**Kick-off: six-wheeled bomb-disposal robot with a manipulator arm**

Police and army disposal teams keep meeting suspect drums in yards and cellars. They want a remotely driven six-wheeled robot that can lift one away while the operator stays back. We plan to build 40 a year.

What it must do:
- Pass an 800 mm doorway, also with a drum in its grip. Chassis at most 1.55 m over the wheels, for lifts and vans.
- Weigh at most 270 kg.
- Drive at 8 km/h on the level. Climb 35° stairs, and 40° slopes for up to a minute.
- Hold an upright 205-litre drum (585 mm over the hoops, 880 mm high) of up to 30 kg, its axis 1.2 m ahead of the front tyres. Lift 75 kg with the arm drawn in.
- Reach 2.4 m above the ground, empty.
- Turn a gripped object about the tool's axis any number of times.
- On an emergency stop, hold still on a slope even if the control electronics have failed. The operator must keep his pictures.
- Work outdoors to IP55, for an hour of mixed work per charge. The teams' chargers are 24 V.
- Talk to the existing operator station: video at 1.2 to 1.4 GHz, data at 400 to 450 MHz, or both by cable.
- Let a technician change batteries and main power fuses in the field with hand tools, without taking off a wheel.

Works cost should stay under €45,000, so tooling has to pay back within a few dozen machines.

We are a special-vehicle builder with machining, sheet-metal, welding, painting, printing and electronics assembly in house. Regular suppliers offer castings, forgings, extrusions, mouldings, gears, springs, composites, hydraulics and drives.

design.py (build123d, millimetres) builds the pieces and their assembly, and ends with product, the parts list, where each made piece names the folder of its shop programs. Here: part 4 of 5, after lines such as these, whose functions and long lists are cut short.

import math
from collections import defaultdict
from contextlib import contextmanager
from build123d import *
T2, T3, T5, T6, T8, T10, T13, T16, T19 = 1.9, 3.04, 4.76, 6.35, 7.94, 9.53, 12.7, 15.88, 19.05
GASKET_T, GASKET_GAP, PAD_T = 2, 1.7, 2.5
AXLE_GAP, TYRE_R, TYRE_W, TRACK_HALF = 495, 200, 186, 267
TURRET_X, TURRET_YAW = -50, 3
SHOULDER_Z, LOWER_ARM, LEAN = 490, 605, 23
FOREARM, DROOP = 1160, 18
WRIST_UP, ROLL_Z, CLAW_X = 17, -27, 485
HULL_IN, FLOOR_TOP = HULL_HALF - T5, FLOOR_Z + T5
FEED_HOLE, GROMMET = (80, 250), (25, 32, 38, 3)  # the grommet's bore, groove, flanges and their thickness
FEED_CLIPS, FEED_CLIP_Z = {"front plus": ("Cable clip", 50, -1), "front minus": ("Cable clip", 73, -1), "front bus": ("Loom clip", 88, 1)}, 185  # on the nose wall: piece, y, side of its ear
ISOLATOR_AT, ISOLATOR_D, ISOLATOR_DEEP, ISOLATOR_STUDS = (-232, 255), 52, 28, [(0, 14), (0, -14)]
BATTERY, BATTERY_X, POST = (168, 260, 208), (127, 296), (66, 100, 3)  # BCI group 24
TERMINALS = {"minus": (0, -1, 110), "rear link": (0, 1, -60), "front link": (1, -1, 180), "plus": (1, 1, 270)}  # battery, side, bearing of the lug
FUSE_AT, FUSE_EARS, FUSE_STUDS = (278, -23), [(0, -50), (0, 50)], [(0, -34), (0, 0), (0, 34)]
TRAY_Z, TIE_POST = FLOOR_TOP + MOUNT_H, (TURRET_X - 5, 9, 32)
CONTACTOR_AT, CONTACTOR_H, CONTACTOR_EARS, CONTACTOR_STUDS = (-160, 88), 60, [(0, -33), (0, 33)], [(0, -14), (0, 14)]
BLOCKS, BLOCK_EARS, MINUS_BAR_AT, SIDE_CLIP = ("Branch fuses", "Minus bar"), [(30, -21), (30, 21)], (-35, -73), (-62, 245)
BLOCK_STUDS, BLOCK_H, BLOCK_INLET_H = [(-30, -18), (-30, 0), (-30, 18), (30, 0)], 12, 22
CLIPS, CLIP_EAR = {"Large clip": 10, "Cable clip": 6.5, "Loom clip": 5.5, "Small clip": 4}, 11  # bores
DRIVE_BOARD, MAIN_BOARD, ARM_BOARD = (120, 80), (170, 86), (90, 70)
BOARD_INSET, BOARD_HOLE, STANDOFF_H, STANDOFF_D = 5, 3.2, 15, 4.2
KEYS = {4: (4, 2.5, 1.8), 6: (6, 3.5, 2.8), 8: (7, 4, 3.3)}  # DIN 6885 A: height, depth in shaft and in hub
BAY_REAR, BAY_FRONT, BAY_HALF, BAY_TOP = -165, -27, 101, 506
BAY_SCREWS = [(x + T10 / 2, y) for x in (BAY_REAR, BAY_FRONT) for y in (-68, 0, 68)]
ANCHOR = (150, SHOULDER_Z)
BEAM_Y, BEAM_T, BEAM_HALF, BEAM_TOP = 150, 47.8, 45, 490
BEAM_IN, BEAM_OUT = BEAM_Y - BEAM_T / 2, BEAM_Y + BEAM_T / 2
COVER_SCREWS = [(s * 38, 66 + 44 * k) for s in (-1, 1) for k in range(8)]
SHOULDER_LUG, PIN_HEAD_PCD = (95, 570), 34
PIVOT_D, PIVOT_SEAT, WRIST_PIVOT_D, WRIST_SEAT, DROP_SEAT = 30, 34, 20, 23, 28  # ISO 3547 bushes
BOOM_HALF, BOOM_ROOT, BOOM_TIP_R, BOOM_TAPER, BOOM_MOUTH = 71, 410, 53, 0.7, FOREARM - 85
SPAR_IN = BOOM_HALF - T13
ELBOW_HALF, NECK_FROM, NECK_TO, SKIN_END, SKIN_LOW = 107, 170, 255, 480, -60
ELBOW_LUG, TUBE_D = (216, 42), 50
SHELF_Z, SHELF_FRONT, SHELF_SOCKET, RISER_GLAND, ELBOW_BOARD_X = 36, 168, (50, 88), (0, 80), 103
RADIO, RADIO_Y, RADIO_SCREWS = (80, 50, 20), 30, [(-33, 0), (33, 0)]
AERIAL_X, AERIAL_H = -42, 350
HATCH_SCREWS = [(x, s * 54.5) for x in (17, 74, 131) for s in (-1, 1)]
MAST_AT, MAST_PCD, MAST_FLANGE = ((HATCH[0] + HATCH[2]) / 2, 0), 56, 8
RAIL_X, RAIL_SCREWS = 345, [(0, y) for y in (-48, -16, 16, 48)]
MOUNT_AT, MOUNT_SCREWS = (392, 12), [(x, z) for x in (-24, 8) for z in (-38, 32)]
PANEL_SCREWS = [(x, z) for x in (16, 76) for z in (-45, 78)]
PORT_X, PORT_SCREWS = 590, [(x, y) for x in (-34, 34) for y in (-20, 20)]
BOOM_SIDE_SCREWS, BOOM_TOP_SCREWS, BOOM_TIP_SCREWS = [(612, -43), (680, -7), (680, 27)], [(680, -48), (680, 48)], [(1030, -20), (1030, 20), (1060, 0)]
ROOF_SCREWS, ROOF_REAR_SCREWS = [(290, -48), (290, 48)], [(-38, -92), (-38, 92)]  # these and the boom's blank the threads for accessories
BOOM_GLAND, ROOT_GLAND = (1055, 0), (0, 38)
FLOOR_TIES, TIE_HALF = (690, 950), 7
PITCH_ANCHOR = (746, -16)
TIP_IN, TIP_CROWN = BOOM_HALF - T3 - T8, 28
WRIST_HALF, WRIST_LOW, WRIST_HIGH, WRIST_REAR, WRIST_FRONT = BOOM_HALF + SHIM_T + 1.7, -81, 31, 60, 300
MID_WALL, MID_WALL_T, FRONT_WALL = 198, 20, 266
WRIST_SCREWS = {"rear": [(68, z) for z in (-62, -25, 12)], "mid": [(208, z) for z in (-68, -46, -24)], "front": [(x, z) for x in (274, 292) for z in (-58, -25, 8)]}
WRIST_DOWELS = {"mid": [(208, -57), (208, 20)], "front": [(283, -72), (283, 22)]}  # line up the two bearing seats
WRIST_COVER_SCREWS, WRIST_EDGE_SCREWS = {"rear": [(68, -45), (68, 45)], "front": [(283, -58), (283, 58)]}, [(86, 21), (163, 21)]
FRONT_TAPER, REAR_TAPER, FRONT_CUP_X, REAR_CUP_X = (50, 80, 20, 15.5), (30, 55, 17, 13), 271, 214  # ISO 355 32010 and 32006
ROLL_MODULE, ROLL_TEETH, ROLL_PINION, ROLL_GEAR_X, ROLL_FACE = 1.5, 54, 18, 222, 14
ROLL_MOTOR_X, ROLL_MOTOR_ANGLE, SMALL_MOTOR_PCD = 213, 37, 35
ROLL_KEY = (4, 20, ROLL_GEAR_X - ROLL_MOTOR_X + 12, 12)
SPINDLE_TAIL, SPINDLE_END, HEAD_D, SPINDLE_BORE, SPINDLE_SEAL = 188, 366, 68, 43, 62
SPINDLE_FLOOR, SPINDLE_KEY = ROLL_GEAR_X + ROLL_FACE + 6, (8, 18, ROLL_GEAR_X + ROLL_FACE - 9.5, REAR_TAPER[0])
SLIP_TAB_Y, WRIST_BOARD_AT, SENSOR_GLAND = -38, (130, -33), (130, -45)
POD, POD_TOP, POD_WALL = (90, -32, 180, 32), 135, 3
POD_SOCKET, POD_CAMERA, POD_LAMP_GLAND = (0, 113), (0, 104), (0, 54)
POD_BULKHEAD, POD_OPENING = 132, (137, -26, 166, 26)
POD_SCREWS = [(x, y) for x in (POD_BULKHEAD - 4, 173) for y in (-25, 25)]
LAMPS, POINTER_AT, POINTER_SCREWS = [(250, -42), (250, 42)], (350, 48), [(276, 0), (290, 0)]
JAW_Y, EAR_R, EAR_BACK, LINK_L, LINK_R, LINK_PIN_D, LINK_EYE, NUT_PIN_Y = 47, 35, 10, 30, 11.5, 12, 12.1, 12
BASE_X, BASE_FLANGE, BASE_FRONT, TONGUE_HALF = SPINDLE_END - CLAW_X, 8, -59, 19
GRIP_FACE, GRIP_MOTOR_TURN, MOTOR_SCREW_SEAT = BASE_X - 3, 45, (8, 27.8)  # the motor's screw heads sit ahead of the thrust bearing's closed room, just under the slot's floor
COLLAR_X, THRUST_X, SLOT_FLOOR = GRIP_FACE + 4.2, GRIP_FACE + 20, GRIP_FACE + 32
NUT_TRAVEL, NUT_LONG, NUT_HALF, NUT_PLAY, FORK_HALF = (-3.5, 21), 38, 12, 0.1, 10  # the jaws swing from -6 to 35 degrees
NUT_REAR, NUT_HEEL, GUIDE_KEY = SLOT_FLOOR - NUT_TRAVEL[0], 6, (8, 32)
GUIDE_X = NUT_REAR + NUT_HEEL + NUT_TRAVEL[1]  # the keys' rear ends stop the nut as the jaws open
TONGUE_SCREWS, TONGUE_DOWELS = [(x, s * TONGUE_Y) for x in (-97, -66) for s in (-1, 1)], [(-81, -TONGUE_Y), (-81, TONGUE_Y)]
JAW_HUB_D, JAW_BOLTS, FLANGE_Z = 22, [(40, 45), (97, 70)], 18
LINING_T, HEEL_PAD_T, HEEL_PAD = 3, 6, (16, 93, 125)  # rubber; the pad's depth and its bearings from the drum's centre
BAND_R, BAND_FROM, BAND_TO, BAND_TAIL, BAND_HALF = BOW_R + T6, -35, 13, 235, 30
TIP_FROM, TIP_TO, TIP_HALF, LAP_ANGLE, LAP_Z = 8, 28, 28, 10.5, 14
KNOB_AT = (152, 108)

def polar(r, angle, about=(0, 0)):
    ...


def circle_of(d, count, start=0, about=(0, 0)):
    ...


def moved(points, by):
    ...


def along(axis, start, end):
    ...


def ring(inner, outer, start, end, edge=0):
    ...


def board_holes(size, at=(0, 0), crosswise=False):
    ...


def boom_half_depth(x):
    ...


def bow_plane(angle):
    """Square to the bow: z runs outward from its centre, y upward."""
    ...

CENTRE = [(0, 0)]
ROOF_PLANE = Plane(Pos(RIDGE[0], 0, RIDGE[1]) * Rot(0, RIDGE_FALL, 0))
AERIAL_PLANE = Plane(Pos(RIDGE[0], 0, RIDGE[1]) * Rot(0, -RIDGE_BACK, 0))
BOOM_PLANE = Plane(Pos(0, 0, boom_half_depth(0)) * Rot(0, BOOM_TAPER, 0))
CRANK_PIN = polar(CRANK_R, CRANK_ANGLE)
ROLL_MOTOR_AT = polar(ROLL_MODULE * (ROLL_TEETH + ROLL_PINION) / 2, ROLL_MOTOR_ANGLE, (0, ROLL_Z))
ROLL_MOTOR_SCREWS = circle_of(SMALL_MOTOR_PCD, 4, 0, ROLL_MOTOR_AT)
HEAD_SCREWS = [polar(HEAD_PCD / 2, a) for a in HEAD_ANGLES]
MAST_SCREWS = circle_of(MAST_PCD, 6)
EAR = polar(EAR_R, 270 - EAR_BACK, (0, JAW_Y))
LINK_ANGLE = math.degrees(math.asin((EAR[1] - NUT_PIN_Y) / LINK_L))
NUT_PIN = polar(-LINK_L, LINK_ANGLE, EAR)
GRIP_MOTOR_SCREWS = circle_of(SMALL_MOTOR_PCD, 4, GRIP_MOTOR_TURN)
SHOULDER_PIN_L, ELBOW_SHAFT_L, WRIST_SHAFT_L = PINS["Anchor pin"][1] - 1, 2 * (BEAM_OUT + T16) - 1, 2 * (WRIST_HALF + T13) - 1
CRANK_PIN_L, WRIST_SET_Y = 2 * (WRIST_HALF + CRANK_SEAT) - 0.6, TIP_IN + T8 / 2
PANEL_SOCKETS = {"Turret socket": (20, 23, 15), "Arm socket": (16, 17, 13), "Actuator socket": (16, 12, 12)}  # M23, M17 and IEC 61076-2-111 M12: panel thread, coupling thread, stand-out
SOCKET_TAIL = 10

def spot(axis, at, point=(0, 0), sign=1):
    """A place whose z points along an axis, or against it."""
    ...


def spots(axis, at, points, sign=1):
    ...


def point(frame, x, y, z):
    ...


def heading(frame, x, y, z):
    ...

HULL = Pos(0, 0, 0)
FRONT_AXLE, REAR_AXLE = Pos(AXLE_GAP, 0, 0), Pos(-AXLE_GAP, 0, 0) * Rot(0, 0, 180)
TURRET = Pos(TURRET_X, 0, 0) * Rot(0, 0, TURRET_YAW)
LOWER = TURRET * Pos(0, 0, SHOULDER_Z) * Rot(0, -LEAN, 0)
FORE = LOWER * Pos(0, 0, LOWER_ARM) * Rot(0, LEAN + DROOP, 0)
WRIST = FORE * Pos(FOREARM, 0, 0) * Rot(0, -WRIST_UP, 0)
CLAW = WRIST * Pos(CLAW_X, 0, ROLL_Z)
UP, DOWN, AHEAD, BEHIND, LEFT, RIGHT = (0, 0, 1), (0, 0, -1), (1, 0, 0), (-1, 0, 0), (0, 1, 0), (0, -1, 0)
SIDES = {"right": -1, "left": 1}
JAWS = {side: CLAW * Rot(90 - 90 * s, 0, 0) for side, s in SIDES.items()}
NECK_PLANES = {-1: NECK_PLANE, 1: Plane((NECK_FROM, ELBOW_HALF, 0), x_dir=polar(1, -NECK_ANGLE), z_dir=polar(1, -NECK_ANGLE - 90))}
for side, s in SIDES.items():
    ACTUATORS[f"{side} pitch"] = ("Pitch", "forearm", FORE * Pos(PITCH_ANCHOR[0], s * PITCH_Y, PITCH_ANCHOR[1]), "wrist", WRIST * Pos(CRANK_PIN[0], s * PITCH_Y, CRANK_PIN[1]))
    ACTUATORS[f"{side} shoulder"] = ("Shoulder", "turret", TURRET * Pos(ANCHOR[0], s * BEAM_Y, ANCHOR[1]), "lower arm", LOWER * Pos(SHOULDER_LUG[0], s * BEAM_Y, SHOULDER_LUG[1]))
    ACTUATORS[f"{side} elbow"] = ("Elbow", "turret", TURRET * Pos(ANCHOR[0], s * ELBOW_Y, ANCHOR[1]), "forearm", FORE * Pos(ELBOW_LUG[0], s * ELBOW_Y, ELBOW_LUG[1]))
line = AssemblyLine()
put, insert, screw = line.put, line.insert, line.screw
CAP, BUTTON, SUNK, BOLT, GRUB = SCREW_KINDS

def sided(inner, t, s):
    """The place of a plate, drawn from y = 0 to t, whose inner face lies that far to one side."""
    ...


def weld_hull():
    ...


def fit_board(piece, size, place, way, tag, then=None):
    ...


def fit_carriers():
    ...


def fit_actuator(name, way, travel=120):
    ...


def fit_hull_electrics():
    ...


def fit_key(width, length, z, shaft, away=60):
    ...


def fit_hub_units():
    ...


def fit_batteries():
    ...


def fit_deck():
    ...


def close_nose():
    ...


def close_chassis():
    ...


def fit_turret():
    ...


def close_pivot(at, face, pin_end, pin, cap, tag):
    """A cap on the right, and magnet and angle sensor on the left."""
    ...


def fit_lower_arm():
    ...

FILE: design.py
def weld_forearm():
    boom = put("Boom")
    for s in SIDES.values():
        line.clinch(4, boom, "y", s * (BOOM_HALF - T3), BOOM_SIDE_SCREWS, -s)
        put("Boom tip", sided(TIP_IN, T8, s), DOWN, 110, weld=boom)
        put("Anchor boss", spot("y", s * BOOM_HALF, PITCH_ANCHOR, s), [(0, -10 * s, 0), (0, 0, -100)], weld=boom)
    line.clinch(4, boom, BOOM_PLANE, -T3, moved(PORT_SCREWS, (PORT_X, 0)) + BOOM_TOP_SCREWS)
    bulkhead = put("Boom bulkhead", Pos(BOOM_ROOT + 1, 0, boom_half_depth(BOOM_ROOT)), BEHIND, weld=boom)
    put("Boom floor", way=DOWN, weld=[boom, bulkhead])
    spars = [put("Spar", sided(SPAR_IN, T13, s), BEHIND, weld=boom) for s in SIDES.values()]
    tube = put("Elbow tube", spot("y", 0, sign=-1), RIGHT, 220, weld=spars)
    shelf = put("Shelf", weld=spars)
    skins = []
    for side, s in SIDES.items():
        with line.bench(f"{side} skin", (0, s, 0), 60):
            skins.append(put(f"{side.title()} skin", weld=[boom, tube, shelf]))
            line.clinch(4, skins[-1], NECK_PLANES[s], s * T3, PANEL_SCREWS, s)
    with line.bench("elbow roof", (-1, 0, 3), 60):
        roof = put("Elbow roof", weld=[*skins, boom, shelf])
        line.clinch(4, roof, ROOF_PLANE, 0, HATCH_SCREWS + ROOF_SCREWS)
        line.clinch(4, roof, AERIAL_PLANE, 0, ROOF_REAR_SCREWS)
    put("Standoff", spots("z", SHELF_Z, board_holes(ARM_BOARD, (ELBOW_BOARD_X, 0))), DOWN, 20, press=shelf)


def fit_forearm():
    line.on("turret", TURRET)
    for side in SIDES:
        fit_actuator(f"{side} elbow", (2, 0, 1))
    line.pin("Long pin", "y", 0, ANCHOR, travel=130, clip_from=0)
    line.on("forearm", FORE)
    with line.bench("forearm", UP, 150):
        weld_forearm()
        insert("Arm socket", "z", SHELF_Z, [SHELF_SOCKET], -1, tag="elbow socket")
        insert("Gland M16", "x", SHELF_FRONT, [RISER_GLAND], travel=10, tag="riser gland")
        insert("Gland M16", "x", BOOM_ROOT + 1, [ROOT_GLAND], -1, tag="root gland")
        insert("Arm gland", BOOM_PLANE, 0, [BOOM_GLAND], tag="boom gland")
        insert("Panel nut M16", "z", SHELF_Z + T3, [SHELF_SOCKET], travel=10, then=(90, -135, 100))
        insert("Panel nut M16", "x", SHELF_FRONT - T3, [RISER_GLAND], -1, 40, (0, 0, 80))
        insert("Panel nut M16", BOOM_PLANE, -T3, [BOOM_GLAND], -1, 10, (200, 0, 0))
        insert("Aerial", AERIAL_PLANE, T3, [(AERIAL_X, 0)])
        put("Panel nut M20", spot(AERIAL_PLANE, 0, (AERIAL_X, 0), -1), [tuple(AERIAL_PLANE.z_dir * -20), (115, 0, 0), (0, 0, 60)])
        for radio, s in (("Data radio", -1), ("Video radio", 1)):
            put(radio, Pos(0, s * RADIO_Y, SHELF_Z + T3), [(0, 0, 25), (ELBOW_BOARD_X, -s * RADIO_Y, 0), (0, 0, 90)])
            screw(CAP, 4, 10, "z", SHELF_Z, moved(RADIO_SCREWS, (0, s * RADIO_Y)), -1)
        fit_board("Arm board", ARM_BOARD, Pos(ELBOW_BOARD_X, 0, SHELF_Z + STANDOFF_H), [(0, 0, 100)], "elbow board")
        for side, s in SIDES.items():
            fit_actuator(f"{side} pitch", [(0, -0.4 * s, 1), (500, 0, 0)])
        line.pin("Long pin", "y", 0, PITCH_ANCHOR)
    put("Pivot shim", [spot("y", s * ELBOW_HALF, sign=s) for s in SIDES.values()], UP, 70)
    shaft = put("Elbow shaft", spot("y", 0) * Rot(0, 0, 90), LEFT, 400)
    screw(GRUB, 8, 10, "z", 1 - PIVOT_D / 2 - 10, CENTRE, -1)
    line.on("lower arm", LOWER)
    close_pivot((0, LOWER_ARM), BEAM_OUT + T16, ELBOW_SHAFT_L / 2, shaft, "Pivot cap", "elbow sensor")


def fit_arm_actuators():
    line.on("forearm", FORE)
    line.pin("Long pin", "y", 0, ELBOW_LUG, travel=50, clip_from=270)
    for side, s in SIDES.items():
        line.on("turret", TURRET)
        fit_actuator(f"{side} shoulder", (2, 0, 1))
        line.pin("Anchor pin", "y", s * BEAM_Y, ANCHOR, s, clip_from=0)
        line.on("lower arm", LOWER)
        insert("Rod pin", "y", s * (BEAM_OUT + T16), [SHOULDER_LUG], s, 90)
        screw(BUTTON, 4, 12, "y", s * (BEAM_OUT + T16 + 3), circle_of(PIN_HEAD_PCD, 2, 90, SHOULDER_LUG), s)


def close_arm():
    line.on("lower arm", LOWER)
    for s in SIDES.values():
        put("Beam cover", Rot(0, 0, 90 - 90 * s) * Pos(0, BEAM_OUT - T5, 0), (0, s, 0))
        screw(SUNK, 5, 16, "y", s * BEAM_OUT, COVER_SCREWS, s)
    line.on("forearm", FORE)
    for s in SIDES.values():
        face = BOOM_HALF + T3 + T19
        put("Tool mount", Pos(MOUNT_AT[0], 0, MOUNT_AT[1]) * sided(BOOM_HALF + T3, T19, s), (0, s, 0))
        screw(CAP, 6, 35, "y", s * face, moved(MOUNT_SCREWS, MOUNT_AT), s)
        insert("Tool knob", "y", s * face, moved([(8, -4)], MOUNT_AT), s)
        screw(BUTTON, 4, 6, "y", s * BOOM_HALF, BOOM_SIDE_SCREWS, s)
        screw(BUTTON, 4, 10, "y", s * BOOM_HALF, BOOM_TIP_SCREWS, s)
    for plane, at, points in ((BOOM_PLANE, 0, BOOM_TOP_SCREWS), (ROOF_PLANE, T3, ROOF_SCREWS), (AERIAL_PLANE, T3, ROOF_REAR_SCREWS)):
        screw(BUTTON, 4, 6, plane, at, points)
    for plane, s in zip(NECK_PLANES.values(), (1, -1)):
        put("Neck panel", spot(plane, min(s * T2, 0)), [tuple(along(plane, 0, s) * 0.5), (0, 0, 190)])
        screw(BUTTON, 4, 8, plane, s * T2, PANEL_SCREWS, s)
    insert("Port cover", BOOM_PLANE, 0, [(PORT_X, 0)])
    screw(BUTTON, 4, 14, BOOM_PLANE, T8, moved(PORT_SCREWS, (PORT_X, 0)))
    line.on("forearm", FORE * ROOF_PLANE.location * Pos(0, 0, T3))
    put("Top rail", Pos(RAIL_X, 0, 0))
    screw(CAP, 6, 30, "z", T16, moved(RAIL_SCREWS, (RAIL_X, 0)))
    insert("Lock nut M6", "z", -T3, moved(RAIL_SCREWS, (RAIL_X, 0)), -1, 170)
    put("Elbow gasket")
    line.on("forearm", line.frame * Pos(0, 0, GASKET_GAP))
    with line.bench("elbow hatch"):
        put("Elbow hatch")
        insert("Mast foot", "z", T8, [MAST_AT])
        screw(BUTTON, 4, 14, "z", T8 + MAST_FLANGE, moved(MAST_SCREWS, MAST_AT))
    screw(BUTTON, 4, 16, "z", T8, HATCH_SCREWS)


def fit_spindle():
    """Grip motor, lead screw and claw base go into the spindle, which then goes through the front wall."""
    axis = spot("x", 0, (0, ROLL_Z))
    with line.bench("spindle", AHEAD, 140):
        line.on("claw", WRIST * axis)
        spindle = put("Spindle")
        line.on("claw", CLAW * spot("x", 0))
        with line.bench("grip drive", UP, 130):
            base = put("Claw base")
            insert("Screw bush", "z", SLOT_FLOOR, CENTRE, -1, 40, press=base)
            put("Thrust bearing", Pos(0, 0, THRUST_X), DOWN)
            line.step([line.copy("Lead screw", body="lead screw")], DOWN, 80)
            put("Thrust washer", Pos(0, 0, GRIP_FACE + 2.5), DOWN)
            face = Pos(0, 0, GRIP_FACE)
            line.step([line.copy("Grip motor", face * Rot(0, 0, GRIP_MOTOR_TURN)), line.copy("Grip motor shaft", face, "lead screw")], DOWN)
            screw(CAP, 4, 35, "z", GRIP_FACE + MOTOR_SCREW_SEAT[1], GRIP_MOTOR_SCREWS, deep=36)
        screw(CAP, 5, 16, "z", BASE_X + BASE_FLANGE, HEAD_SCREWS)
        line.on("claw", WRIST * axis)
        fit_key(*SPINDLE_KEY, -60)
    return spindle


def build_wrist():
    line.on("wrist", WRIST)
    axis = [(0, ROLL_Z)]
    front = put("Wrist front wall")
    seat = spot("x", FRONT_CUP_X, axis[0])
    line.step([line.copy("Front cup", seat), line.copy("Front cone", seat, "claw")], AHEAD)
    put("Spindle seal", spot("x", WRIST_FRONT - 0.5, axis[0], -1), AHEAD, press=front)
    spindle = fit_spindle()
    put("Roll gear", spot("x", ROLL_GEAR_X, axis[0]), BEHIND)
    put("Cone spacer", spot("x", REAR_CUP_X, axis[0]), BEHIND)
    line.on("wrist")
    motor = spot("x", ROLL_MOTOR_X, ROLL_MOTOR_AT)
    shaft = motor * Rot(0, 0, 180 + 180 / ROLL_PINION + ROLL_MOTOR_ANGLE * (1 + ROLL_TEETH / ROLL_PINION))
    with line.bench("roll drive", BEHIND):
        mid = put("Wrist mid wall")
        line.step([line.copy("Roll motor", motor), line.copy("Roll motor shaft", shaft, "roll pinion")], BEHIND)
        screw(BUTTON, 4, 12, "x", MID_WALL + MID_WALL_T, ROLL_MOTOR_SCREWS)
        seat = spot("x", REAR_CUP_X, axis[0], -1)
        line.step([line.copy("Rear cup", seat), line.copy("Rear cone", seat, "claw")], BEHIND, 140)
        line.on("roll pinion", WRIST * shaft)
        fit_key(*ROLL_KEY)
        put("Roll pinion", Pos(0, 0, ROLL_GEAR_X - ROLL_MOTOR_X))
        screw(GRUB, 4, 4, "x", -10, [(0, ROLL_GEAR_X - ROLL_MOTOR_X + ROLL_FACE + 5)], -1)
    line.joins += [["Front cup-1", front, "press"], ["Front cone-1", spindle, "press"], ["Rear cup-1", mid, "press"]]
    line.on("claw")
    insert("Bearing nut", "x", REAR_CUP_X - REAR_TAPER[2], axis, -1, 15)
    line.on("wrist")
    insert("Slip ring post", "x", MID_WALL, [(SLIP_TAB_Y, ROLL_Z)], -1)
    tail = spot("x", SPINDLE_TAIL, axis[0])
    line.step([line.copy("Slip ring", tail), line.copy("Slip ring rotor", tail, "claw")], BEHIND, 30)
    line.joins.append(["Slip ring rotor-1", spindle, "glue"])  # retaining compound
    screw(CAP, 4, 10, "x", SPINDLE_TAIL - 12, [(SLIP_TAB_Y, ROLL_Z)], -1)


def fit_wrist_cheek(side):
    s = SIDES[side]
    line.on("wrist", WRIST)
    with line.bench(f"{side} wrist cheek", (0, s, 0)):
        cheek = put(f"{side.title()} wrist cheek", sided(WRIST_HALF, T13, s))
        insert("Wrist bush", "y", s * WRIST_HALF, CENTRE, -s, press=cheek)
    for wall, points in WRIST_DOWELS.items():
        insert("Dowel 6x20", "y", s * (WRIST_HALF + T13 - 20), points, s, press=f"Wrist {wall} wall-1")
    screw(BUTTON, 6, 25, "y", s * (WRIST_HALF + T13), sum(WRIST_SCREWS.values(), []), s)
    screw(BUTTON, 4, 10, "y", s * (WRIST_HALF + T13), WRIST_EDGE_SCREWS, s)


def fit_wrist():
    """The wrist comes from the right with its crank pin through the rod eyes, and the left cheek shuts the pin in."""
    line.on("wrist", WRIST)
    with line.bench("wrist drive", RIGHT, 180):
        build_wrist()
        put("Wrist rear wall", way=BEHIND)
        fit_wrist_cheek("right")
        insert("Crank pin", "y", 0, [CRANK_PIN])
    fit_wrist_cheek("left")
    line.on("forearm", FORE)
    put("Wrist shim", [spot("y", s * BOOM_HALF, (FOREARM, 0), s) for s in SIDES.values()], DOWN, 110)
    shaft = put("Wrist shaft", spot("y", 0, (FOREARM, 0)) * Rot(0, 0, -90), LEFT, 190)
    cup = insert("Magnet cup", "y", WRIST_SHAFT_L / 2, [(FOREARM, 0)], glue=shaft)
    screw(GRUB, 5, 16, "z", WRIST_PIVOT_D / 2 - 1 + 16, [(FOREARM, -WRIST_SET_Y), (FOREARM, WRIST_SET_Y)])
    line.on("wrist", WRIST)
    close_pivot((0, 0), WRIST_HALF + T13, WRIST_SHAFT_L / 2, cup, "Wrist cap", "wrist sensor")
    insert("Small gland", "y", WRIST_HALF + T13, [SENSOR_GLAND], tag="wrist sensor gland")
    cover_screws = sum(WRIST_COVER_SCREWS.values(), [])
    with line.bench("wrist floor", DOWN, 60):
        floor = put("Wrist floor", Pos(0, 0, WRIST_LOW - T3))
        put("Standoff", spots("z", WRIST_LOW - T3, board_holes(ARM_BOARD, WRIST_BOARD_AT)), DOWN, 20, press=floor)
        fit_board("Arm board", ARM_BOARD, Pos(*WRIST_BOARD_AT, WRIST_LOW - T3 + STANDOFF_H), UP, "wrist board")
    screw(BUTTON, 4, 10, "z", WRIST_LOW - T3, cover_screws, -1)
    top = WRIST_HIGH + T3
    with line.bench("wrist lid"):
        put("Wrist lid")
        with line.bench("camera pod"):
            put("Camera pod")
            front = spot("x", POD[2], POD_CAMERA)
            line.step([line.copy("Wrist camera", front), line.copy("Wrist camera window", front * Pos(0, 0, 58))], AHEAD, 20)
            insert("Panel nut M20", "x", POD[2] - POD_WALL, [POD_CAMERA], -1, 15, (0, 0, -110))
            insert("Arm socket", "x", POD_BULKHEAD, [POD_SOCKET], -1, 60, tag="wrist socket")
            insert("Panel nut M16", "x", POD_BULKHEAD + POD_WALL, [POD_SOCKET], 1, 15, (0, 0, -110))
            insert("Gland M12", "x", POD[2], [POD_LAMP_GLAND], tag="lamp gland")
            insert("Panel nut M12", "x", POD[2] - POD_WALL, [POD_LAMP_GLAND], -1, 15, (0, 0, -50))
        insert("Pod screw", "z", WRIST_HIGH, POD_SCREWS, -1)
        for at in LAMPS:
            line.step([line.copy("Lamp", Pos(*at, top)), line.copy("Lamp window", Pos(*at, top) * spot("x", 19, (0, 18)))], UP, 14)
        insert("Lock nut M6", "z", WRIST_HIGH, LAMPS, -1)
    screw(BUTTON, 4, 10, "z", top, cover_screws)
    with line.bench("pointer", UP, 20):
        put("Pointer bracket")
        insert("Pointer", "z", POINTER_AT[1] + T3, [(POINTER_AT[0], 0)])
        insert("Lock nut M6", "z", POINTER_AT[1], [(POINTER_AT[0], 0)], -1)
    screw(BUTTON, 4, 14, "z", top + T3, POINTER_SCREWS)


def fit_linkage():
    """Nut, links and fingers are pinned on the bench; the motor then draws the nut in between the base's prongs."""
    with line.bench("grip linkage", AHEAD, 45):
        line.on("grip nut", CLAW)
        nut = put("Grip nut")
        for side, frame in JAWS.items():
            line.on(f"{side} link", frame)
            put("Grip link", Pos(*NUT_PIN) * Rot(0, 0, LINK_ANGLE), LEFT)
            line.on("grip nut")
            insert("Dowel 12x35", "z", -17.5, [NUT_PIN], travel=40, press=nut)
            line.on(f"{side} jaw")
            with line.bench(f"{side} finger", LEFT):
                hub = put("Jaw hub", Pos(0, JAW_Y, 0))
                fingers = [put("Finger", Pos(0, 0, z), way, press=hub) for z, way in ((FORK_HALF, UP), (-FORK_HALF - T8, DOWN))]
            insert("Dowel 12x35", "z", -17.5, [EAR], travel=40, press=fingers)


def fit_claw():
    line.on("claw", CLAW)
    fit_linkage()
    width, length = GUIDE_KEY
    for face, frame in zip(("lower", "upper"), JAWS.values()):
        line.on("claw", frame * Pos(0, 0, TONGUE_HALF))
        with line.bench(f"{face} claw plate", UP, 20):
            plate = put("Claw plate")
            put(f"Key {width}x{length}", Pos(GUIDE_X + length / 2, 0, KEYS[width][1]) * Rot(0, 90, 0), DOWN, 10, "guide key", press=plate)
        insert("Dowel 8x16", "z", T8 - 16, TONGUE_DOWELS, press="Claw base-1")
        screw(BUTTON, 6, 16, "z", T8, TONGUE_SCREWS)
    for (side, frame), s in zip(JAWS.items(), SIDES.values()):
        line.on("claw", frame)
        line.pin("Jaw pin", "z", 0, (0, JAW_Y))
        line.on(f"{side} jaw")
        put("Finger spacer", spots("z", 0, JAW_BOLTS), LEFT)
        with line.bench(f"{side} jaw", (2, 1, 0), 150):
            band = put("Jaw band")
            flanges = [put("Jaw flange", Pos(0, 0, z), (0, 0, z), weld=band) for z in (FLANGE_Z, -FLANGE_Z - T3)]
            put("Hoop ledge", Pos(0, 0, s * (BAND_HALF + T6 / 2)), (0, 0, s), weld=band)  # on the upper side of both jaws
            for flange, z in zip(flanges, (FLANGE_Z - HEEL_PAD_T, -FLANGE_Z)):
                put("Heel pad", Pos(0, 0, z), RIGHT, glue=flange)
            tip = put("Jaw tip", way=RIGHT, travel=20)
            screw(BUTTON, 6, 12, bow_plane(LAP_ANGLE), BAND_R + T6, [(0, -LAP_Z), (0, LAP_Z)])
            put("Tip lining", way=RIGHT, travel=20, glue=tip)
        screw(BUTTON, 8, 55, "z", s * (FLANGE_Z + T3), JAW_BOLTS, s)
        insert("Lock nut M8", "z", -s * (FLANGE_Z + T3), JAW_BOLTS, -s)
    insert("Jaw knob", "z", FLANGE_Z + T3, [KNOB_AT])
    insert("Lock nut M6", "z", FLANGE_Z, [KNOB_AT], -1, 12, (40, -60, 0))


for stage in (weld_hull, fit_carriers, fit_hull_electrics, fit_batteries, fit_hub_units, close_nose, fit_deck, close_chassis, fit_turret,
              fit_lower_arm, fit_forearm, fit_arm_actuators, fit_wrist, fit_claw, close_arm):
    stage()
line.on("turret", TURRET)
for piece, z in (("Bay gasket", BAY_TOP), ("Bay cover", BAY_TOP + GASKET_GAP)):
    put(piece, Pos(0, 0, z), [(0, 0, 3), (-260, 0, 0)])
screw(BUTTON, 4, 14, "z", BAY_TOP + GASKET_GAP + T5, BAY_SCREWS)


# Rails; all wire is silicone, which bears 21 A in AWG16, 38 in AWG12, 68 in AWG8 and 162 in AWG2
#   Battery, 25.6 V 75 Ah: two 12.8 V blocks in series, to a covered fuse block: 150 A and AWG2 to the contactor, 15 A and AWG16 for control and charger.
#     Both pass the isolator in the hull's left side.
#   Drives, 24 V 150 A: behind the contactor, four 60 A fuses and AWG8 feed the studs of the three wheel boards and of the main board.
#     Each brake has a 1 A fuse on its board.
#     On the main board 20 A and AWG12 feed the slew board, and 30 A and AWG12 both turret boards.
#     The left turret board's 15 A blade and AWG16 feed the elbow board, and its 10 A blade and AWG16 the wrist board.
#     A skid turn takes 46 N m and 24 A a wheel, 144 A in all; a slope of 40 degrees takes 30 A a wheel, for a minute.
#     Each bridge reports its current; axes that run together share their fuse's rating by running slower.
#   Control, 12 V 3 A, of which 2 A are used: converter on the main board, behind a 3 A fuse and the master switch; it runs in the bus beside CAN and video.
#     It returns by each board's minus feed: the bus has no ground core that motor current could take.
#   Logic, 3.3 V 1 A: a converter on each board, which also feeds its sensors.
# Loads and inputs
#   Wheel motors (26 A) and brakes: a bridge and a brake output each, on the front, middle and rear wheel boards; their own four leads.
#   Slew motor (8 A) with encoder, drop actuator (6 A): slew board.   Tail camera: middle board.   Nose camera, tether, tilt sensor: main board.
#   Shoulder and elbow actuators (8 A, load brake inside): the turret board of their side, by that side's actuator leads.
#   Turret camera: right turret board.   Shoulder sensor, and elbow sensor by the arm loom: left turret board.
#   Pitch actuators (5 A each) by the forearm loom, data and video radios: elbow board.
#   Roll motor (4 A) with brake and encoder, wrist sensor, wrist camera with its zoom line, lamps, pointer: wrist board.
#   Grip motor and its encoder through the slip ring: wrist board. The current sets the squeeze, up to 4 A and 15 N m. It opens with the same 4 A,
#     as a full grip takes 10 N m to undo; by the encoder's count that falls to 1 A over the nut's last 2 mm before its stop.
#   The tether carries no supply, and has a CAN controller, terminator and video buffer of its own: a fault in it leaves bus and radios working.
#   Stop button, by the console loom: it feeds ARMED, which holds the contactor and runs in the bus to a switch in each brake's return.
#     So the brakes fall in without the controllers, even while coasting motors keep the 24 V rail up.
# From the tilt sensor, the joints' sensors and the actuators' currents the controller works out the load's moment,
# and stops slewing and reaching at 80 % of what would tip the vehicle.
# By the joints' sensors it also stops arm and drum short of the vehicle, and slows them near the floor.
# Outdoors the wires run in a closed sleeve, on which the glands seal; under each seal the sleeve is potted round and solid, to the gland's bore.
# Like boards serve several places, so some of their sockets stay empty.
# Small plugs are JST XH, but the console's is a VH and the data radio's a PH: neither fits a camera's or an encoder's socket of four pins.
# CAN and video each run in a screened twisted pair. The two drain wires are twisted into one contact, and grounded on the main board only.
# Hull, turret, lower arm, forearm and wrist part at circular plugs, and each actuator has a plug of its own.

def pair(net, size, amps, first=1, second=1):
    """Cores are net, pin at the first end, pin at the second, wire and amps."""
    return cores(f"GND {net}", size, amps, ("black", "red"), first, second)


def cores(nets, size, amps, colours=("red", "black", "white", "blue", "yellow", "green", "orange"), first=1, second=1):
    return [(net, first + k, second + k, f"{size} silicone {colour}", amps) for k, (net, colour) in enumerate(zip(nets.split(), colours))]


def motor_cores(channel, size, amps):
    return cores(f"MOTOR_{channel}1 MOTOR_{channel}2", size, amps)


BUS_CORES = cores("+12V", "AWG22", 1.5) + cores("ARMED", "AWG24", 0.05, ["orange"], 7, 7)
BUS_PAIRS = [(("CANH", "white"), ("CANL", "blue")), (("VIDP", "yellow"), ("VIDN", "green"))]
SUPPLY_POLE, SENSOR_POLE = 8, 10  # in the circular plugs, after the bus's seven
PLUGS = {"Turret socket": {"by": "M23 9", "amps": 30}, "Arm socket": {"by": "M17 12", "amps": 20}, "Actuator socket": {"by": "M12 power 2"}}
SOLDER_CUPS = {"Turret socket": (14, 9), "Arm socket": (12, 12), "Actuator socket": (5, 2)}  # circle, count
GRIP_ENCODER = "+3V3 GND HALL1 HALL2", "AWG28", 0.02, ("white", "blue", "yellow", "green")
BRANCH_CORES = cores("+24V", "AWG8", 60), cores("GND", "AWG8", 60, ["black"])
CAMERA_CORES = cores("+12V GND CAMP CAMN", "AWG26", 0.2)
SENSOR_CORES = {"J8": cores("+3V3 GND SENSE1", "AWG24", 0.02), "J9": cores("+3V3 GND SENSE2", "AWG24", 0.02)}
MOTOR_SOCKETS, BRAKE_SOCKETS = {"A": "J3", "B": "J4"}, {"A": "J8", "B": "J9"}
FREE_LENGTHS = {  # of each harness, run by run
    "Battery link": [190], "Battery plus": [61], "Main cable": [300, 260], "Isolated cable": [98], "Switched cable": [300], "Battery minus": [180, 255],
    "Standing supply": [270, 265], "Control supply": [250], "Contactor coil": [100], "Tether lead": [345], "Charge lead": [365],
    "Slew feed": [150], "Slew bus": [160], "Middle bus": [135], "Main plus": [255], "Main minus": [185], "Middle plus": [155],
    "Middle minus": [210], "Front feed": [205, 230, 155, 121, 121, 145, 120, 210, 121, 121, 145, 110, 360, 121, 121, 148, 112, 245, 175, 140],
    "Rear feed": [86, 240, 120, 52, 320, 39, 245, 175, 140], "Front right motor leads": [95], "Front right brake leads": [55], "Front left motor leads": [95],
    "Front left brake leads": [55], "Middle right motor leads": [235], "Middle right brake leads": [280], "Middle left motor leads": [225],
    "Middle left brake leads": [260], "Rear right motor leads": [95], "Rear right brake leads": [55], "Rear left motor leads": [95],
    "Rear left brake leads": [55], "Drop actuator lead": [135], "Drop socket lead": [95], "Tail camera lead": [180, 165],
    "Console loom": [55, 55, 200, 145, 70, 140, 60, 110, 250], "Slew motor lead": [180], "Slew encoder lead": [150], "Turret loom": [62, 105, 165, 350, 220],
    "Bay inlet": [95, 78], "Left turret feed": [170], "Left turret bus": [100], "Turret camera lead": [160, 80], "Shoulder sensor lead": [135, 215, 70],
    "Right shoulder actuator lead": [185, 56], "Right shoulder socket lead": [95], "Right elbow actuator lead": [472, 90], "Right elbow socket lead": [120],
    "Left shoulder actuator lead": [185, 56], "Left shoulder socket lead": [95], "Left elbow actuator lead": [472, 90], "Left elbow socket lead": [120],
    "Bay outlet": [94, 88, 63], "Arm loom": [345, 110, 80, 215, 115, 90, 345], "Elbow inlet": [30, 90, 145],
    "Forearm loom": [70, 78, 90, 54, 27, 240, 50, 125, 125, 270, 270, 190, 345], "Right pitch actuator lead": [180], "Left pitch actuator lead": [180],
    "Wrist inlet": [115, 75, 110], "Data radio lead": [145], "Data aerial lead": [105], "Video radio lead": [130], "Video aerial lead": [105],
    "Roll motor leads": [75], "Roll encoder leads": [95], "Roll brake leads": [110], "Slip ring leads": [30], "Grip encoder leads": [65],
    "Grip motor leads": [115], "Wrist sensor lead": [155, 185], "Wrist camera lead": [225], "Lamp leads": [145, 22, 53, 53, 130],
}
HARNESSES = []


def place_of(copy):
    piece, _, k = copy.rpartition("-")
    return line.places[piece][int(k) - 1]

class Harness:
    """Ends and holds give their names, for the runs and wires; places are in the harness's frame."""

    def __init__(self, name, after, frame=HULL, threaded=False):
        self.frame, self.threaded, self.lengths = frame, threaded, iter(FREE_LENGTHS.get(name, []))
        self.data = {"name": name, "after": line.tags.get(after, after), "ends": {}, "holds": {}, "runs": [], "wires": []}
        HARNESSES.append(self.data)

    def add(self, kind, name, **words):
        self.data[kind][name] = words
        return name

    def plug(self, board, ref, **more):
        return self.add("ends", f"{board} {ref}", board=line.tags[f"{board} board"], ref=ref, keyed="by its label and length", **more, **({"fitted_in_place": True} if self.threaded else {}))

    def lead(self, name, copy, at, out, by="lead", **more):
        """An end on a bought unit, in that unit's coordinates."""
        place = place_of(copy)
        return self.add("ends", name, on=copy, by=by, at=point(place, *at), out=heading(place, *out), **{k: heading(place, *v) for k, v in more.items()})

    def coupling(self, name, **more):
        """The plug on a panel socket."""
        copy = line.tags[f"{name} socket"]
        piece = copy.rpartition("-")[0]
        end = self.lead(f"{name} plug", copy, (0, 0, PANEL_SOCKETS[piece][2]), UP)
        self.data["ends"][end] |= {**PLUGS[piece], "keyed": "by its label and length", **more}
        return end

    def cups(self, name):
        """The ring of solder cups behind a panel socket."""
        copy = line.tags[f"{name} socket"]
        end = self.lead(f"{name} socket", copy, (0, 0, -SOCKET_TAIL), DOWN, "solder")
        ring = circle_of(*SOLDER_CUPS[copy.rpartition("-")[0]])
        self.data["ends"][end]["pins"] = {str(k): point(place_of(copy), *at, -SOCKET_TAIL) for k, at in enumerate(ring, 1)}
        return end

    def gland(self, name, **more):
        copy = line.tags[f"{name} gland"]
        return self.add("holds", f"{name} gland", by=copy, at=point(place_of(copy), 0, 0, 9), along=heading(place_of(copy), *UP), **more)

    def clip(self, name):
        copy = line.tags[f"{name} clip"]
        return self.add("holds", f"{name} clip", by=copy, at=point(place_of(copy), 0, 0, CLIPS[copy.rpartition("-")[0]] / 2 + 1.5), along=heading(place_of(copy), *AHEAD))

    def hold(self, name, at, way, **more):
        return self.add("holds", name, at=point(self.frame, *at), along=heading(self.frame, *Vector(way).normalized()), **more)

    def run(self, start, *via, cover=None):
        steps = [start, next(self.lengths, 0), *[point(self.frame, *p) if isinstance(p, tuple) else p for p in via]]
        self.data["runs"].append({"via": steps, "cover": cover} if cover else steps)
        return via[-1]

    def wire(self, first, second, wires):
        self.data["wires"] += [[net, f"{first}.{a}", f"{second}.{b}", size, amps] for net, a, b, size, amps in wires]

    def link(self, first, *via, wires, cover=None):
        self.wire(first, self.run(first, *via, cover=cover), wires)

    def breakout(self, fork, *branches):
        """Runs from a fork to plugs; each branch is its points and then its plug."""
        return [self.run(fork, *branch) for branch in branches]

    def cable(self, kind, d, first, second, **more):
        self.data.setdefault("cables", []).append({"kind": kind, "d": d, "from": first, "to": second, **more})

    def screened_pairs(self, first, second, drain, prefix=""):
        """CAN and video, on the four pins after the drain's."""
        for k, twin in enumerate(BUS_PAIRS):
            pins = zip((drain, drain + 2 * k + 1, drain + 2 * k + 2), (("SCREEN", "grey"), *twin))
            self.cable("2x0.14 screened twisted pair robot cable", 2.6, first, second, cores=[[prefix + net, str(pin), str(pin), colour, 0.05] for pin, (net, colour) in pins])

    def bus(self, first, second):
        self.wire(first, second, BUS_CORES)
        self.screened_pairs(first, second, 2)

    def feed(self, plugs, connector, net, size, amps):
        """Supply and bus, between a board's two plugs and a circular connector."""
        self.wire(plugs[0], connector, pair(net, size, amps, second=SUPPLY_POLE))
        self.bus(plugs[1], connector)

    def ring(self, name, copy, at, out, m=6, row=UP):
        return self.lead(name, copy, at, out, f"ring M{m}", row=row)

    def post(self, name):
        k, side, bearing = TERMINALS[name]
        return self.ring(name, f"Battery-{k + 1}", (POST[0], side * POST[1], BATTERY[2] + POST[2]), (*polar(1, bearing), 0))

    def isolator(self, k, out):
        return self.ring("isolator", "Isolator-1", (*ISOLATOR_STUDS[k], -ISOLATOR_DEEP), out, 8, DOWN)

    def outlet(self, pole, k, out=BEHIND):
        """A stud of the branch fuses, or of the minus bar."""
        block = BLOCKS[pole]
        return self.ring(block.lower(), f"{block}-1", (*BLOCK_STUDS[k], BLOCK_H), out)

    def stud(self, board, ref):
        return self.plug(board, ref, out=heading(place_of(line.tags[f"{board} board"]), *UP))

    def axle_feed(self, sources, sinks):
        for source, sink, wires in zip(sources, sinks, BRANCH_CORES):
            self.wire(source, sink, wires)
        self.bus(sources[2], sinks[2])

    def camera(self, name):
        return self.lead("camera", line.tags[f"{name} camera"], (15, -25, 30), RIGHT)

    def sensor(self, name, angle):
        return self.lead("sensor", line.tags[f"{name} sensor"], (*polar(18, angle), 10), (*polar(1, angle), 0))


def wire_supply():
    laid, heavy = "clamp screw", cores("BAT", "AWG2", 150)
    h = Harness("Battery link", laid)
    h.link(h.post("rear link"), (222, 58, 313), (252, 50, 313), (276, 74, 313), h.post("front link"), wires=cores("MID", "AWG2", 150, ["blue"]))
    h = Harness("Battery plus", laid)
    h.link(h.post("plus"), (240, -66, 319), h.ring("fuse", "Main fuse-1", (*FUSE_STUDS[0], 9), BEHIND), wires=heavy)
    h = Harness("Main cable", laid)
    fuse, isolator = h.ring("fuse", "Main fuse-1", (*FUSE_STUDS[1], 9), BEHIND), h.isolator(1, AHEAD)
    h.run(h.run(fuse, (236, -2, 324), (210, 40, 316), (165, 62, 311), (90, 96, 311), h.clip("main"), cover="sleeve"), (-40, 106, 298), (-150, 107, 272), isolator)
    h.wire(fuse, isolator, heavy)
    h = Harness("Isolated cable", laid)
    h.link(h.isolator(0, LEFT), (-222, 104, 192), h.ring("contactor", "Contactor-1", (*CONTACTOR_STUDS[1], CONTACTOR_H), BEHIND, 8), wires=heavy)
    h = Harness("Switched cable", laid)
    h.link(h.ring("contactor", "Contactor-1", (*CONTACTOR_STUDS[0], CONTACTOR_H), (0.6, -0.8, 0), 8), (-122, 15, 205), (-116, -50, 232), (-135, -100, 260), (-180, -117, 273),
           h.ring("inlet", "Branch fuses-1", (0, 0, BLOCK_INLET_H), RIGHT, 8), wires=cores("+24V", "AWG2", 150))
    h = Harness("Battery minus", laid)
    battery, bar = h.post("minus"), h.ring("inlet", "Minus bar-1", (0, 0, BLOCK_INLET_H), BEHIND, 8)
    h.run(h.run(battery, (165, -68, 311), h.clip("minus"), cover="sleeve"), (-40, -73, 285), (-78, -73, 215), (-76, -73, 160), bar)
    h.wire(battery, bar, cores("GND", "AWG2", 150, ["black"]))
    h = Harness("Standing supply", laid)
    fuse, pole = h.ring("fuse", "Main fuse-1", (*FUSE_STUDS[2], 9), BEHIND), h.lead("isolator", "Isolator-1", (19, 0, -ISOLATOR_DEEP), DOWN, "screw")
    h.run(h.run(fuse, (235, 26, 308), (165, 42, 308), (90, 80, 308), h.clip("standing"), cover="sleeve"), (-30, 94, 295), (-150, 95, 258), (-200, 94, 255), pole, cover="sleeve")
    h.wire(fuse, pole, cores("BAT", "AWG16", 15))
    h = Harness("Control supply", laid)
    h.link(h.lead("isolator", "Isolator-1", (-19, 0, -ISOLATOR_DEEP), DOWN, "screw"), (-245, 80, 225), (-190, 40, 200), (-125, 0, 185), h.plug("main", "J3"),
           wires=[("BAT", 1, 2, "AWG16 silicone red", 15)], cover="sleeve")
    h = Harness("Contactor coil", "Main board-1")
    h.link(h.plug("main", "J6"), (-125, 18, 158), (-150, 42, 142), h.lead("coil", "Contactor-1", (0, -26, 25), RIGHT), wires=cores("ARMED COIL", "AWG22", 0.2))
    h = Harness("Tether lead", "Charge socket-1")
    plug, socket = h.plug("main", "J8"), h.lead("socket", "Tether socket-1", (0, 0, -12), DOWN, "solder")
    h.screened_pairs(plug, h.run(plug, (-184, -100, 175), (-225, -60, 215), (-245, -10, 280), (-250, 80, 325), socket, cover="ties"), 1, "T_")
    h = Harness("Charge lead", "Charge socket-1")
    h.link(h.plug("main", "J4"), (-155, -104, 185), (-215, -65, 215), (-250, 55, 225), (-255, 80, 288), h.lead("socket", "Charge socket-1", (0, 0, -12), DOWN, "solder"),
           wires=pair("CHARGE", "AWG16", 15), cover="ties")


def wire_tray():
    h = Harness("Slew feed", "Main board-1")
    h.link(h.plug("main", "J12"), (-162, 14, 188), (-190, 55, 188), h.plug("slew", "J1"), wires=pair("FEED2>+24V", "AWG12", 20))
    for board, k, via in (("slew", 2, [(-198, 6, 164), (-248, 62, 164)]), ("middle", 4, [(-198, -63, 166), (-248, -52, 166)])):
        h = Harness(f"{board.title()} bus", "Main board-1")
        plug = h.plug("main", f"J2{k}")
        h.bus(plug, h.run(plug, *via, h.plug(board, "J5")))
    for board, pole, k, via in (("main", 0, 1, [(-222, -88, 208), (-165, -25, 205), (-122, 15, 185)]), ("main", 1, 0, [(-93, -80, 150), (-100, -88, 180)]),
                                ("middle", 0, 2, [(-240, -88, 200), (-208, -56, 178)]), ("middle", 1, 2, [(-97, -55, 150), (-125, -60, 190), (-180, -70, 182)])):
        h = Harness(f"{board.title()} {('plus', 'minus')[pole]}", "clamp screw")
        h.link(h.outlet(pole, k), *via, h.stud(board, f"J{pole + 1}"), wires=BRANCH_CORES[pole])


def carrier_end(h, board, frame):
    h.frame = frame
    fork = h.hold("carrier fork", (-58, *FEED_HOLE), AHEAD)
    return h.breakout(fork, [(-5, 72, 258), (26, 30, 262), (0, -14, 258), h.stud(board, "J1")], [(-20, 72, 262), (0, 42, 268), (-25, 10, 260), h.stud(board, "J2")],
                      [(-45, 72, 238), (-50, 30, 205), (-48, -10, 189), h.plug(board, "J5")])


def wire_carriers():
    h, z = Harness("Front feed", "Charge socket-1", threaded=True), FLOOR_TOP + 3.3
    sources = [h.outlet(0, 3, RIGHT), h.outlet(1, 3, (0.6, 0.8, 0)), h.plug("main", "J21")]
    plus = h.run(h.run(sources[0], (-150, -114, 303), (-80, -127, 292), h.clip("side"), cover="sleeve"), (-58, -126, 175), (-32, -120, 135), (8, -108, 98),
                 h.hold("floor", (32, -70, z), (1, 3, 0), by="glue", on="Right hull half-1"))
    ways = [(52, -5, z), (68, 36, z)], [(16, -30, 105), (30, 45, 95)], [(-165, 22, 165), (-100, 32, 150), (-70, 32, 100), (0, 70, 94)]
    for start, via, (name, (_, y, _)) in zip((plus, *sources[1:]), ways, FEED_CLIPS.items()):
        rear, middle, front = [h.hold(f"{name} at {x}", (x, y, z), AHEAD, by="glue", on="Left hull half-1") for x in (100, 220, 340)]
        cover = "tape" if start == sources[2] else None
        h.run(h.run(h.run(start, *via, rear, cover=cover), middle, cover=cover), front, cover=cover)
        clip = h.run(front, (390, y, z + 8), h.clip(name), cover=cover)
        h.run(clip, (388, (y + 2 * FEED_HOLE[0]) / 3, 232), (405, (y + 4 * FEED_HOLE[0]) / 5, FEED_HOLE[1]), "carrier fork", cover="sleeve")
    h.axle_feed(sources, carrier_end(h, "front", FRONT_AXLE))
    h = Harness("Rear feed", "Charge socket-1", threaded=True)
    fork = h.hold("tray fork", (-246, -114, 162), (3, 0, 2))
    sources = h.breakout(fork, [(-218, -110, 195), h.outlet(0, 0)], [(-195, -120, 190), (-130, -92, 200), (-97, -72, 150), h.outlet(1, 1)], [(-208, -104, 182), (-186, -86, 170), h.plug("main", "J25")])
    h.run(h.run(h.run(fork, h.gland("feed"), cover="sleeve"), (-346, -96, 201), h.gland("carrier"), cover="sleeve"), "carrier fork")
    h.axle_feed(sources, carrier_end(h, "rear", REAR_AXLE))
    for row, frame in (("front", FRONT_AXLE), ("middle", HULL), ("rear", REAR_AXLE)):
        for side, s in SIDES.items():
            s, middle = -s if row == "rear" else s, row == "middle"
            channel, out = "AB"[(s > 0) != middle], polar(1, 180 if middle else 60)
            h = Harness(f"{row.title()} {side} motor leads", f"@{row} {side} wheel unit", frame)
            motor = h.add("ends", "motor", on=line.tags[f"{row} {side} wheel"][0], by="lead", at=point(frame, 36 * out[0], 24 * s, TYRE_R + 36 * out[1]), out=heading(frame, out[0], 0, out[1]))
            plug = h.plug(row, MOTOR_SOCKETS[channel])
            h.link(motor, *([(-110, 38 * s - 20, 215), (-185, 38 * s - 56, 200)] if middle else [(5, 32 * s, 258)]), plug, wires=motor_cores(channel, "AWG12", 30), cover="ties" if middle else None)
            h = Harness(f"{row.title()} {side} brake leads", f"@{row} {side} wheel unit", frame)
            out = polar(1, 150)
            brake = h.add("ends", "brake", on=line.tags[f"{row} {side} wheel"][0], by="lead", at=point(frame, 36 * out[0], 20 * s, TYRE_R + 36 * out[1]), out=heading(frame, out[0], 0, out[1]))
            h.link(brake, *([(-110, 38 * s - 20, 226), (-205, 52 * s - 60, 195)] if middle else []), h.plug(row, BRAKE_SOCKETS[channel]),
                   wires=cores(f"BRAKE_{channel}_FEED BRAKE_{channel}", "AWG22", 0.5, ["white", "blue"]), cover="ties" if middle else None)


def through_gland(h, end, outside, gland, inside, plug, wires):
    h.run(h.run(end, *outside, h.gland(gland), cover="sleeve"), *inside, plug)
    h.wire(plug, end, wires)


def wire_hull():
    h, wires = Harness("Drop actuator lead", "@board tray"), motor_cores("A", "AWG16", 6)
    h.link(h.lead("actuator", "Drop actuator-1", (0, 73, 120), LEFT), (-358, 102, 258), (-378, 114, 228), (-368, 113, 200), h.coupling("drop"), wires=wires, cover="sleeve")
    h = Harness("Drop socket lead", "@board tray", threaded=True)
    h.link(h.plug("slew", "J3"), (-225, 106, 190), h.cups("drop"), wires=wires)
    h = Harness("Tail camera lead", "tail camera", threaded=True)
    through_gland(h, h.camera("tail"), [(-348, -132, 300), (-340, -90, 266), (-328, -54, 262)], "tail camera", [(-258, -52, 240), (-266, -78, 180)], h.plug("middle", "J7"), CAMERA_CORES)
    h = Harness("Console loom", "clamp screw", threaded=True)
    console, camera, switches = h.plug("main", "J5"), h.plug("main", "J7"), h.hold("switch fork", (214, -18, 331), (-1, -2, -0.6))
    rear, front = h.hold("tray fork", (-92, -72, 180), (1, 0, 2)), h.hold("lid fork", (165, -48, 311), AHEAD)
    h.breakout(rear, [console], [camera])
    h.run(h.run(h.run(rear, (-55, -56, 260), (-10, -48, 305), h.clip("console"), cover="ties"), front), (198, -42, 316), switches)
    master, stop = h.breakout(switches, [(245, 30, 334), (280, 52, 326), h.lead("master switch", "Master switch-1", (0, 0, -26), DOWN, "screw")], [h.lead("stop button", "Stop button-1", (0, 0, -30), DOWN, "screw")])
    h.wire(console, master, cores("FUSED ON", "AWG22", 1.2))
    h.wire(console, stop, cores("+12V ARMED", "AWG22", 0.2, ["white", "blue"], 3))
    h.run(h.run(h.camera("nose"), (398, -60, 372), (378, -88, 372), h.gland("nose camera"), cover="sleeve"), (355, -92, 311), (290, -88, 309), (240, -62, 308), front, cover="ties")
    h.wire(camera, "camera", CAMERA_CORES)
    h = Harness("Slew motor lead", "clamp screw")
    h.link(h.plug("slew", "J4"), (-215, 30, 190), (-262, 45, 225), (-268, 35, 265), h.lead("motor", "Slew motor-1", (-50, 20, -40), BEHIND, "Superseal 2"), wires=motor_cores("B", "AWG16", 8))
    h = Harness("Slew encoder lead", "clamp screw")
    h.link(h.plug("slew", "J9"), (-262, 10, 175), (-255, -25, 215), h.lead("encoder", "Slew motor-1", (-20, 0, -84), BEHIND, "M8 3"), wires=SENSOR_CORES["J9"])


def wire_turret():
    h, closed = Harness("Turret loom", "clamp screw", threaded=True), {"after": line.tags["left board"]}
    fork = h.hold("tray fork", (-115, -32, 185), AHEAD)
    sources = h.breakout(fork, [(-142, -30, 180), h.plug("main", "J13")], [(-165, -42, 175), h.plug("main", "J23")])
    post = h.run(fork, (-68, -34, 155), (-52, -34, 118), (-50, -17, 102), h.hold("tie post", (TURRET_X, 0, TRAY_Z + 16), UP, tie="Board tray-1"))
    h.run(post, h.gland("turret", **closed))  # twists along the turret's axis
    h.frame = TURRET
    plug = h.run("turret gland", (12, 2, 486), (55, 16, 486), (90, 10, 472), (100, -16, 468), (88, -38, 474), h.coupling("turret", fitted_in_place=True, **closed), cover="sleeve")
    h.feed(sources, plug, "FEED3", "AWG12", 30)  # the turret plate lifts off over this plug
    h = Harness("Bay inlet", "left board", TURRET, True)
    h.feed(h.breakout(h.cups("turret"), [(-66, -46, 490), (-77, -62, 499), h.plug("right", "J1")], [(-62, -28, 488), h.plug("right", "J5")]), "turret socket", "+24V>FEED3", "AWG12", 30)
    h = Harness("Left turret feed", "left board", TURRET)
    h.link(h.plug("right", "J10"), (-84, -42, 499), (-101, 55, 499), h.plug("left", "J1"), wires=pair("+24V", "AWG12", 30))
    h = Harness("Left turret bus", "left board", TURRET)
    plug = h.plug("right", "J6")
    h.bus(plug, h.run(plug, (-88, -14, 482), (-101, 0, 498), (-114, 14, 482), h.plug("left", "J5")))
    h = Harness("Turret camera lead", "turret camera", TURRET, True)
    through_gland(h, h.camera("turret"), [(-170, -113, 470), (-205, -80, 476), (-208, -45, 480)], "right rear", [(-122, -20, 480)], h.plug("right", "J7"), CAMERA_CORES)
    h = Harness("Shoulder sensor lead", "shoulder sensor", TURRET, True)
    clip, plug = h.run(h.sensor("shoulder", 0), (-70, 198, 465), h.clip("sensor"), cover="sleeve"), h.plug("left", "J8")
    h.run(h.run(clip, (-180, 135, 445), (-210, 60, 472), h.gland("left rear"), cover="sleeve"), (-134, 22, 479), plug)
    h.wire(plug, "sensor", SENSOR_CORES["J8"])
    for side, s in SIDES.items():
        for joint, channel, way, high, loop, inside in (("shoulder", "AB"[s > 0], -s, 66, [(140, 96 * s, 525), (150, 96 * s, 470)], [(-50, 91 * s, 470), (-68, 88 * s, 488), (-58, 78 * s, 498)]),
                                                        ("elbow", "BA"[s > 0], s, 290, [(95, 82 * s, 742), (165, 76 * s, 672), (198, 76 * s, 578), (175, 80 * s, 475)], [(-112, 88 * s, 497)])):
            name, wires = f"{side} {joint}", motor_cores(channel, "AWG16", 8)
            h = Harness(f"{name.capitalize()} actuator lead", "Rod pin-2", TURRET)
            h.run(h.lead("actuator", line.tags[name][0], (0, 24 * way, high), (0, way, 0)), *loop, h.clip(name), cover="sleeve")
            h.wire("actuator", h.run(f"{name} clip", h.coupling(name), cover="sleeve"), wires)
            h = Harness(f"{name.capitalize()} socket lead", "left board", TURRET, True)
            h.link(h.cups(name), *inside, h.plug(side, MOTOR_SOCKETS[channel]), wires=wires)


def wire_arm():
    h = Harness("Bay outlet", "left board", TURRET, True)
    sources = h.breakout(h.cups("arm"), [(-66, 46, 490), (-77, 62, 498), h.plug("left", "J2")], [(-76, 26, 487), h.plug("left", "J6")], [(-56, 26, 480), h.plug("left", "J9")])
    h.feed(sources, "arm socket", "ONWARD", "AWG16", 15)
    h.wire(sources[2], "arm socket", cores("+3V3 GND SENSE2", "AWG24", 0.02, second=SENSOR_POLE))
    h = Harness("Arm loom", "elbow sensor", TURRET)
    foot, head = h.coupling("arm", fitted_in_place=True), h.coupling("elbow", fitted_in_place=True)
    h.run(foot, (76, 52, 484), (82, 70, 512), point(LOWER, 55, 76, 110), point(LOWER, 15, 72, 185), h.gland("lower beam"), cover="sleeve")
    h.frame = LOWER
    fork = h.run("lower beam gland", (0, 153, 215), h.hold("beam fork", (0, 155, 275), UP))
    clip = h.run(h.sensor("elbow", 270), h.clip("cheek"), cover="sleeve")
    h.run(h.run(clip, (-45, 198, 475), (-72, 186, 420), (-88, 160, 372), h.gland("elbow sensor"), cover="sleeve"), (-18, 153, 335), fork)
    h.wire(foot, "sensor", cores("+3V3 GND SENSE2", "AWG24", 0.02, first=SENSOR_POLE))
    h.run(h.run(fork, (0, 153, 320), h.gland("upper beam")), (0, 72, 360), (-25, 70, 450), point(FORE, 42, 88, -70), head, cover="sleeve")
    h.wire(foot, head, pair("ONWARD", "AWG16", 15, SUPPLY_POLE, SUPPLY_POLE))
    h.bus(foot, head)
    h = Harness("Elbow inlet", "elbow board", FORE, True)
    fork = h.run(h.cups("elbow"), h.hold("elbow fork", (54, 82, 75), (1, -1, 2)))
    h.feed(h.breakout(fork, [(80, 48, 96), h.plug("elbow", "J1")], [(64, 30, 96), (78, -14, 88), h.plug("elbow", "J5")]), "elbow socket", "+24V>ONWARD", "AWG16", 15)
    h = Harness("Forearm loom", "elbow board", FORE, True)
    fork = h.hold("elbow fork", (150, *RISER_GLAND), AHEAD)
    sources = h.breakout(fork, [(120, 18, 90), h.plug("elbow", "J2")], [(118, -16, 80), h.plug("elbow", "J6")], [(98, 10, 86), h.plug("elbow", "J3")],
                         [(132, 20, 88), h.plug("elbow", "J4")])
    h.run(h.run(fork, h.gland("riser")), (250, 0, 76), h.gland("root"), cover="sleeve")
    fork = h.run("root gland", h.hold("boom fork", (BOOM_ROOT + 40, *ROOT_GLAND), AHEAD))
    for plug, channel, (side, s) in zip(sources[2:], "AB", SIDES.items()):
        name, wires = f"{side.title()} pitch actuator lead", motor_cores(channel, "AWG18", 5)
        inline = {"by": "Superseal 2", "body": "forearm", "at": point(FORE, PORT_X, 13 * s, 32), "keyed": "by its label"}  # under the port cover
        h.wire(plug, h.run(fork, h.add("ends", f"{side} pitch", **inline, out=heading(FORE, *BEHIND), mates=f"{name}.plug"), cover="sleeve"), wires)
        tail = Harness(name, line.tags[f"{side} pitch"][0], FORE)
        tail.link(tail.add("ends", "plug", **inline, out=heading(FORE, *AHEAD), mates=f"Forearm loom.{side} pitch"),
                  tail.lead("actuator", line.tags[f"{side} pitch"][0], (-23, 0, 30), DOWN), wires=wires, cover="sleeve")
    ties = [h.hold(f"floor tie at {x}", (x, 0, T3 + 4.2 - boom_half_depth(x)), AHEAD, tie="Boom floor-1") for x in FLOOR_TIES]
    h.run(h.run(fork, (570, 0, -8), ties[0], cover="sleeve"), ties[1], cover="sleeve")
    h.run(ties[1], (1020, 0, -32), (1052, 0, 10), h.gland("boom"), cover="sleeve")
    plug = h.coupling("wrist", fitted_in_place=True, after="@wrist lid")
    h.feed(sources, h.run("boom gland", (1040, 28, 112), (1030, 100, 106), (1080, 118, 100), (1128, 36, 124), plug, cover="sleeve"), "ONWARD", "AWG16", 10)
    h = Harness("Wrist inlet", "@wrist floor", WRIST, True)
    fork = h.run(h.cups("wrist"), (160, -8, 100), (154, -14, 60), h.hold("wrist fork", (144, -14, 20), (-1, 0, -4)))
    h.feed(h.breakout(fork, [h.plug("wrist", "J1")], [(114, -50, -22), h.plug("wrist", "J5")]), "wrist socket", "+24V>ONWARD", "AWG16", 10)
    for radio, s, ref, wires, via in (("Data", -1, "J10", cores("+12V GND CANH CANL", "AWG24", 0.3), [(135, -35, 78), (80, -52, 66)]), ("Video", 1, "J7", CAMERA_CORES, [(105, -10, 74), (62, 30, 70)])):
        h = Harness(f"{radio} radio lead", "elbow board", FORE)
        h.link(h.plug("elbow", ref), *via, h.lead("radio", f"{radio} radio-1", (RADIO[0] / 2, 14 * s, 13), AHEAD), wires=wires, cover="twisted")
        h = Harness(f"{radio} aerial lead", "elbow board", FORE)
        h.run(h.lead("aerial", "Aerial-1", (0, 4 * s, -8), DOWN), (0, 10 * s, 82), (35, 14 * s, 84), h.lead("radio", f"{radio} radio-1", (RADIO[0] / 2, -14 * s, 11), AHEAD, "SMA", exit=UP))
        h.cable("coax RG178", 1.8, "aerial", "radio")
